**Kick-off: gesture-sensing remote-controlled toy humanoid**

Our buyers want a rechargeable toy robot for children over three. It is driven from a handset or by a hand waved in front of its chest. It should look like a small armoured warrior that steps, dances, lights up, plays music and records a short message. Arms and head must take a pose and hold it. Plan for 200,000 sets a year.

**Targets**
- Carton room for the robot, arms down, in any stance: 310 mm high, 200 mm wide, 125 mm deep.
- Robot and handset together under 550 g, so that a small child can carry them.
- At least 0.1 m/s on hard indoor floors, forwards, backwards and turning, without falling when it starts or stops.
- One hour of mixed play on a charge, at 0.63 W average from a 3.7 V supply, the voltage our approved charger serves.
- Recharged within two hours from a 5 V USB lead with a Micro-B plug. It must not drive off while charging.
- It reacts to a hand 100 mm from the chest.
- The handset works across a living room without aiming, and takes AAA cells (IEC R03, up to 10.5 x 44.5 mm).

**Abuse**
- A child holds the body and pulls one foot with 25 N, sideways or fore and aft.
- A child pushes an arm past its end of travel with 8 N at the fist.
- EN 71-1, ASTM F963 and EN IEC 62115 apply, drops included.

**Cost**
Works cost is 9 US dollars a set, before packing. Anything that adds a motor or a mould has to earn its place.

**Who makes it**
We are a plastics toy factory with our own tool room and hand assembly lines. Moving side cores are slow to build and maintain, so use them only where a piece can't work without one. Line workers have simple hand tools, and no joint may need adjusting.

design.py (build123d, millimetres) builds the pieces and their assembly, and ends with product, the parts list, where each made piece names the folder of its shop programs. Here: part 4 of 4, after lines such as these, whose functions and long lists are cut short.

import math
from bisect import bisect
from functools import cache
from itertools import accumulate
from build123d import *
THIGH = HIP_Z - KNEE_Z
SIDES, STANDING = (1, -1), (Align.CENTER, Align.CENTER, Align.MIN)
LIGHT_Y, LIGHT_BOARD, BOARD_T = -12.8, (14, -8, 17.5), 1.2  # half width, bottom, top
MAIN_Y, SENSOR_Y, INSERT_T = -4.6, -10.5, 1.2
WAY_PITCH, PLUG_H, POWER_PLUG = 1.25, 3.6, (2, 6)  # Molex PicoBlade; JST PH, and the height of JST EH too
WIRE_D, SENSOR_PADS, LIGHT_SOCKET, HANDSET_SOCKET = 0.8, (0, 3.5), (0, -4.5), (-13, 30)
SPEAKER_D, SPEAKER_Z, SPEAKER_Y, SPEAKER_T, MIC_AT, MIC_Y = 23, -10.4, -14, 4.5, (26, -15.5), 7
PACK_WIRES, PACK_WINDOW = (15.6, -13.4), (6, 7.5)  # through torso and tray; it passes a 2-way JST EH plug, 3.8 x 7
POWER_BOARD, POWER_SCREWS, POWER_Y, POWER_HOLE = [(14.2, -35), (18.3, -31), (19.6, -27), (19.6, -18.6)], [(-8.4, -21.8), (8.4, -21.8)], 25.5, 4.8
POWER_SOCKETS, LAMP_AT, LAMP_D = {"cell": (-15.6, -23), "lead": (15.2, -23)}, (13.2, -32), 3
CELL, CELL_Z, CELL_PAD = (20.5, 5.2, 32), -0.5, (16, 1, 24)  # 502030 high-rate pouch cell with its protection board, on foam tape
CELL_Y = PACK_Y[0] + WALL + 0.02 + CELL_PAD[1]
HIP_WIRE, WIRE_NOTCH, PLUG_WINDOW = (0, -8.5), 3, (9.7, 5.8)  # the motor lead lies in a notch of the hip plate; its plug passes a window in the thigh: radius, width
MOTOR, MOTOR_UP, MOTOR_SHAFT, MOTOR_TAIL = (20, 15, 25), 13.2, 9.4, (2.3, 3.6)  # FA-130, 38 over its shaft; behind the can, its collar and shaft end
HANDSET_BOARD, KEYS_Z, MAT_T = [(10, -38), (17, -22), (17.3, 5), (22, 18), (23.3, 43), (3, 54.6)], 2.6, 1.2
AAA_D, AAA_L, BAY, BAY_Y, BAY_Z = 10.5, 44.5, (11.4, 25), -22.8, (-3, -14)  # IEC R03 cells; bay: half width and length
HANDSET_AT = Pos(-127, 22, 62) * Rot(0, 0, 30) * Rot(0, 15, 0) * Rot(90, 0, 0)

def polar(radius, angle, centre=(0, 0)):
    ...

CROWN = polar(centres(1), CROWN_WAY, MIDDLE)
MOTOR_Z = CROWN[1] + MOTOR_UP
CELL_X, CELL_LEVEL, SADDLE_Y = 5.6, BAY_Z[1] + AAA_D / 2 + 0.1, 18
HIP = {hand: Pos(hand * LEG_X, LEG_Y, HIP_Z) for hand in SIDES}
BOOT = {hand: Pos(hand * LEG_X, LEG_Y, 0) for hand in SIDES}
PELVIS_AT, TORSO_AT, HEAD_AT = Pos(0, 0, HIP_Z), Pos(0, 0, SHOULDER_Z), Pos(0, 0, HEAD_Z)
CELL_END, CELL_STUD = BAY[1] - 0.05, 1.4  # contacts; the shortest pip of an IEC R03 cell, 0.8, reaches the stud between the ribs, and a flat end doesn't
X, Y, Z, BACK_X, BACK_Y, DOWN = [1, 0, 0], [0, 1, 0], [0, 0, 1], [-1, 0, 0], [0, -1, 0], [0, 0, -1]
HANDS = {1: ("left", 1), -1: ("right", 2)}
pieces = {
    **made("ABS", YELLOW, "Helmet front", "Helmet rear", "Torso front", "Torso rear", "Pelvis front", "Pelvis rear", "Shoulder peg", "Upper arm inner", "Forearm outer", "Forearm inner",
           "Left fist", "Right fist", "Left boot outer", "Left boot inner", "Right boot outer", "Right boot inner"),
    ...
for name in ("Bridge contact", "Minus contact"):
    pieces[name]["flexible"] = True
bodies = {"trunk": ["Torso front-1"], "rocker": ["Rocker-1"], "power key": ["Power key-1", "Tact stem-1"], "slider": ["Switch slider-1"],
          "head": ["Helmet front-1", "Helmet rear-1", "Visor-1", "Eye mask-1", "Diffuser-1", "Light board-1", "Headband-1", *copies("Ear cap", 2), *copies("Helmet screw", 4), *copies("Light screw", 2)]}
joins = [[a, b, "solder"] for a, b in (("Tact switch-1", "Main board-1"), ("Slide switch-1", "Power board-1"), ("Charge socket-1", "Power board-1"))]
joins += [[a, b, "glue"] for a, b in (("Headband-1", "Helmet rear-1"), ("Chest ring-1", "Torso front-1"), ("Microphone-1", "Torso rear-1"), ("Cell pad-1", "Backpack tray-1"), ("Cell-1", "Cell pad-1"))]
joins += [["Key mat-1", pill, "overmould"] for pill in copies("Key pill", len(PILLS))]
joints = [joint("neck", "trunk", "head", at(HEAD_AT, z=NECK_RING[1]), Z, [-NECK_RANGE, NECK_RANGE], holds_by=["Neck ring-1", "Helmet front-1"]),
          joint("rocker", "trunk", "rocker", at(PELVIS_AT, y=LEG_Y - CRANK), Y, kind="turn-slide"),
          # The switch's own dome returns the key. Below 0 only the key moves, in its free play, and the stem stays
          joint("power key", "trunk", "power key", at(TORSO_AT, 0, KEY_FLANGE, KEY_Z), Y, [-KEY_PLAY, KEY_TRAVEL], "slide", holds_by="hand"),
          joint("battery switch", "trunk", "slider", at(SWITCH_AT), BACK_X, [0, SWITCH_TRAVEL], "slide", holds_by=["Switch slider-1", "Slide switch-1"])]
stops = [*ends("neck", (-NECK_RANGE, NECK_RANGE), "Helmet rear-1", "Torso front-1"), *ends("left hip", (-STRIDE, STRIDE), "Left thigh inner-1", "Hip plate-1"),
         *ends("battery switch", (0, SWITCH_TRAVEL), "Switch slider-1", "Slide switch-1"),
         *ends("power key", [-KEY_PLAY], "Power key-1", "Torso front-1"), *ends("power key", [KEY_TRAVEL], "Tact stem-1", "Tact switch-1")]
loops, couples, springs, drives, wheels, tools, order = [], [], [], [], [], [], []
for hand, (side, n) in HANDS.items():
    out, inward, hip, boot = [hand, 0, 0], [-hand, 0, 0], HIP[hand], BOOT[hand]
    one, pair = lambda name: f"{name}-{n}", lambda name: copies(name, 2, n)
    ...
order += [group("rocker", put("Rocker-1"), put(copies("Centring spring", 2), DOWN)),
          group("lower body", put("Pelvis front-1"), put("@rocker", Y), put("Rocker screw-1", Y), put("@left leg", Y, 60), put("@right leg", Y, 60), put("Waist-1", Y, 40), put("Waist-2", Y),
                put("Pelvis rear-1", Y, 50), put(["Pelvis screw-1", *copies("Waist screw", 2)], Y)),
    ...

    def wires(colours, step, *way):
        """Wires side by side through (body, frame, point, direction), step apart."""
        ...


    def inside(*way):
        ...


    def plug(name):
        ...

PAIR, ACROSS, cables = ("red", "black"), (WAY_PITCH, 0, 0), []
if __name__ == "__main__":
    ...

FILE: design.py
    for hand, (side, _) in HANDS.items():
        thigh, hip = f"{side} thigh", HIP[hand]
        cables += wires(PAIR, (0.9 * hand, 0, 0), (f"{side} boot", BOOT[hand], (0, CROWN[0] - 7, MOTOR_Z + MOTOR[2] + 2), Z), (f"{side} boot", BOOT[hand], (0, CROWN[0] - 7, 75), Z),
                        (thigh, hip, (0, *polar(11.8, 248, (0, -THIGH))), Z), (thigh, hip, (0, -7.4, -THIGH), Z), (thigh, hip, (0, -3.5, -32), (0, 0.5, 1)), (thigh, hip, (0, -0.5, -22), Z),
                        (thigh, hip, (-hand * 1.5, 0, -14), (-hand * 0.4, 0, 1)), (thigh, hip, (-hand * 7, *HIP_WIRE), (-hand, 0, 0)), ("trunk", hip, (-hand * 15, *HIP_WIRE), (-hand, 0, 0)),
                        ("trunk", PELVIS_AT, (hand * 7, 5, -3), (-hand, 0, 1)), ("trunk", PELVIS_AT, (hand * 1.8, 2, 8), Z), ("trunk", PELVIS_AT, (hand * 1.8, 2, 22), Z),
                        ("trunk", PELVIS_AT, (hand * 1.8, 2.6, 29), (0, 0.3, 1)), *inside(((hand * 3, 5.6, -25), Z)), plug(f"{side} motor"))
    cables += wires(("red", "orange", "green", "blue"), ACROSS, ("head", HEAD_AT, (LIGHT_SOCKET[0], LIGHT_Y + BOARD_T + PLUG_H, LIGHT_SOCKET[1]), Y), ("head", HEAD_AT, (0, 1, -9), DOWN),
                    ("head", HEAD_AT, (0, 0, -18), DOWN), *inside(((0, 0, 20), DOWN), ((5, 4.5, 9), (0.5, 0.4, -1)), ((9.5, 6, 2), (0.2, 0, -1))), plug("light"))
    cables += wires(("orange", "black", "yellow", "red", "green"), ACROSS, *inside(((SENSOR_PADS[0], SENSOR_Y + BOARD_T, SENSOR_PADS[1]), Y), ((0, 1.6, 5.6), Y), ((0, 5.1, 2.1), DOWN)), plug("sensor"))
    cables += wires(("blue", "blue"), ACROSS, *inside(((-5.5, SPEAKER_Y + 2.1, -4.2), (0, 1, 0.6)), ((-9, -5, 3.4), (-0.3, 1, 0.5)), ((-11, 1.6, 5.6), Y), ((-12, 5.1, 2.1), DOWN)), plug("speaker"))
    cables += wires(("white", "white"), (0, 0, WAY_PITCH), *inside(((MIC_AT[0], MIC_Y - 2.7, MIC_AT[1]), BACK_Y), ((22.5, 0.8, -15.5), BACK_X), ((19, 4.3, -15.5), Y), ((19.4, 7.8, -12), Z)), plug("microphone"))
    (hole_x, hole_z), (cell_x, cell_z), (lead_x, lead_z) = PACK_WIRES, POWER_SOCKETS["cell"], POWER_SOCKETS["lead"]
    cell_y, cell_top, plug_y = CELL_Y + CELL[1] / 2, CELL_Z + CELL[2] / 2, POWER_Y + BOARD_T + POWER_PLUG[1]
    cables += wires(PAIR, (POWER_PLUG[0], 0, 0), *inside(((-8.4, cell_y, cell_top), Z), ((-9.5, cell_y + 3.2, cell_top + 3), (-0.3, 1, 0)), ((-14, cell_y + 6.4, cell_top - 2), (-0.4, 0, -1)),
                                                         ((cell_x, plug_y, cell_z + 13), (0, 0.3, -1)), ((cell_x, plug_y + 3, cell_z + 3), DOWN), ((cell_x, plug_y, cell_z), BACK_Y)))
    cables += wires(PAIR, (POWER_PLUG[0], 0, 0), *inside(((lead_x, plug_y, lead_z), Y), ((lead_x, plug_y + 3.5, lead_z + 3.5), Z), ((hole_x, plug_y - 2, hole_z), BACK_Y), ((hole_x, 14, hole_z), BACK_Y)), plug("power"))
    for side, colour in zip(SIDES, PAIR):
        (x, y), step = HANDSET_SOCKET, side * WAY_PITCH / 2
        way = [((side * CELL_X, BAY_Y + CELL_END, -0.8), (0, 1, -0.2)), ((side * CELL_X, 9.5, -2.2), (0, 1, -0.3)), ((step, y, -9), Y), ((x / 2, y + 10 + step, -9), BACK_X),
               ((x - step, y + 5, -8.5), BACK_Y), ((x - step, y, KEYS_Z - BOARD_T - PLUG_H), Z)]
        cables += wires([colour], ACROSS, *(("trunk", HANDSET_AT, point, heading) for point, heading in way))

    product = {"name": "Gesture-sensing RC humanoid toy", "yearly": 200000, "pieces": pieces, "bodies": bodies, "joins": joins, "joints": joints, "stops": stops, "loops": loops,
               "couples": couples, "springs": springs, "drives": drives, "tools": tools, "cables": cables, "order": order, "beside": ["Handset bottom-1"], "rolls": {"along": BACK_Y, "wheels": wheels},
               "show": [{"light": True, "seconds": 0.4},
                        {"move": {"roll": 60, "left hip": 18, "left swing": -25, "right swing": 55, "left elbow": -40}, "seconds": 1},
                        {"move": {"roll": 120, "left hip": -18, "left swing": 55, "right swing": -25, "right elbow": -20}, "seconds": 1},
                        {"move": {"roll": 180, "left hip": 0, "left swing": 14, "right swing": 14, "left spread": 55, "right spread": 55, "neck": 40}, "seconds": 1.2},
                        {"move": {"roll": 90, "left swing": 135, "right swing": 135, "left spread": 10, "right spread": 10, "left elbow": -70, "right elbow": 30, "neck": -40}, "seconds": 1.4},
                        {"move": {"roll": 0, "left swing": 0, "right swing": 0, "left spread": 0, "right spread": 0, "left elbow": 0, "right elbow": 0, "neck": 0}, "seconds": 1.2}],
               "spec": {"size": [None, None, 275], "grams": 460, "volts": 3.7, "watts": 0.63, "run_hours": 1}}  # grams: an estimate, 400 for the robot and 60 for the handset
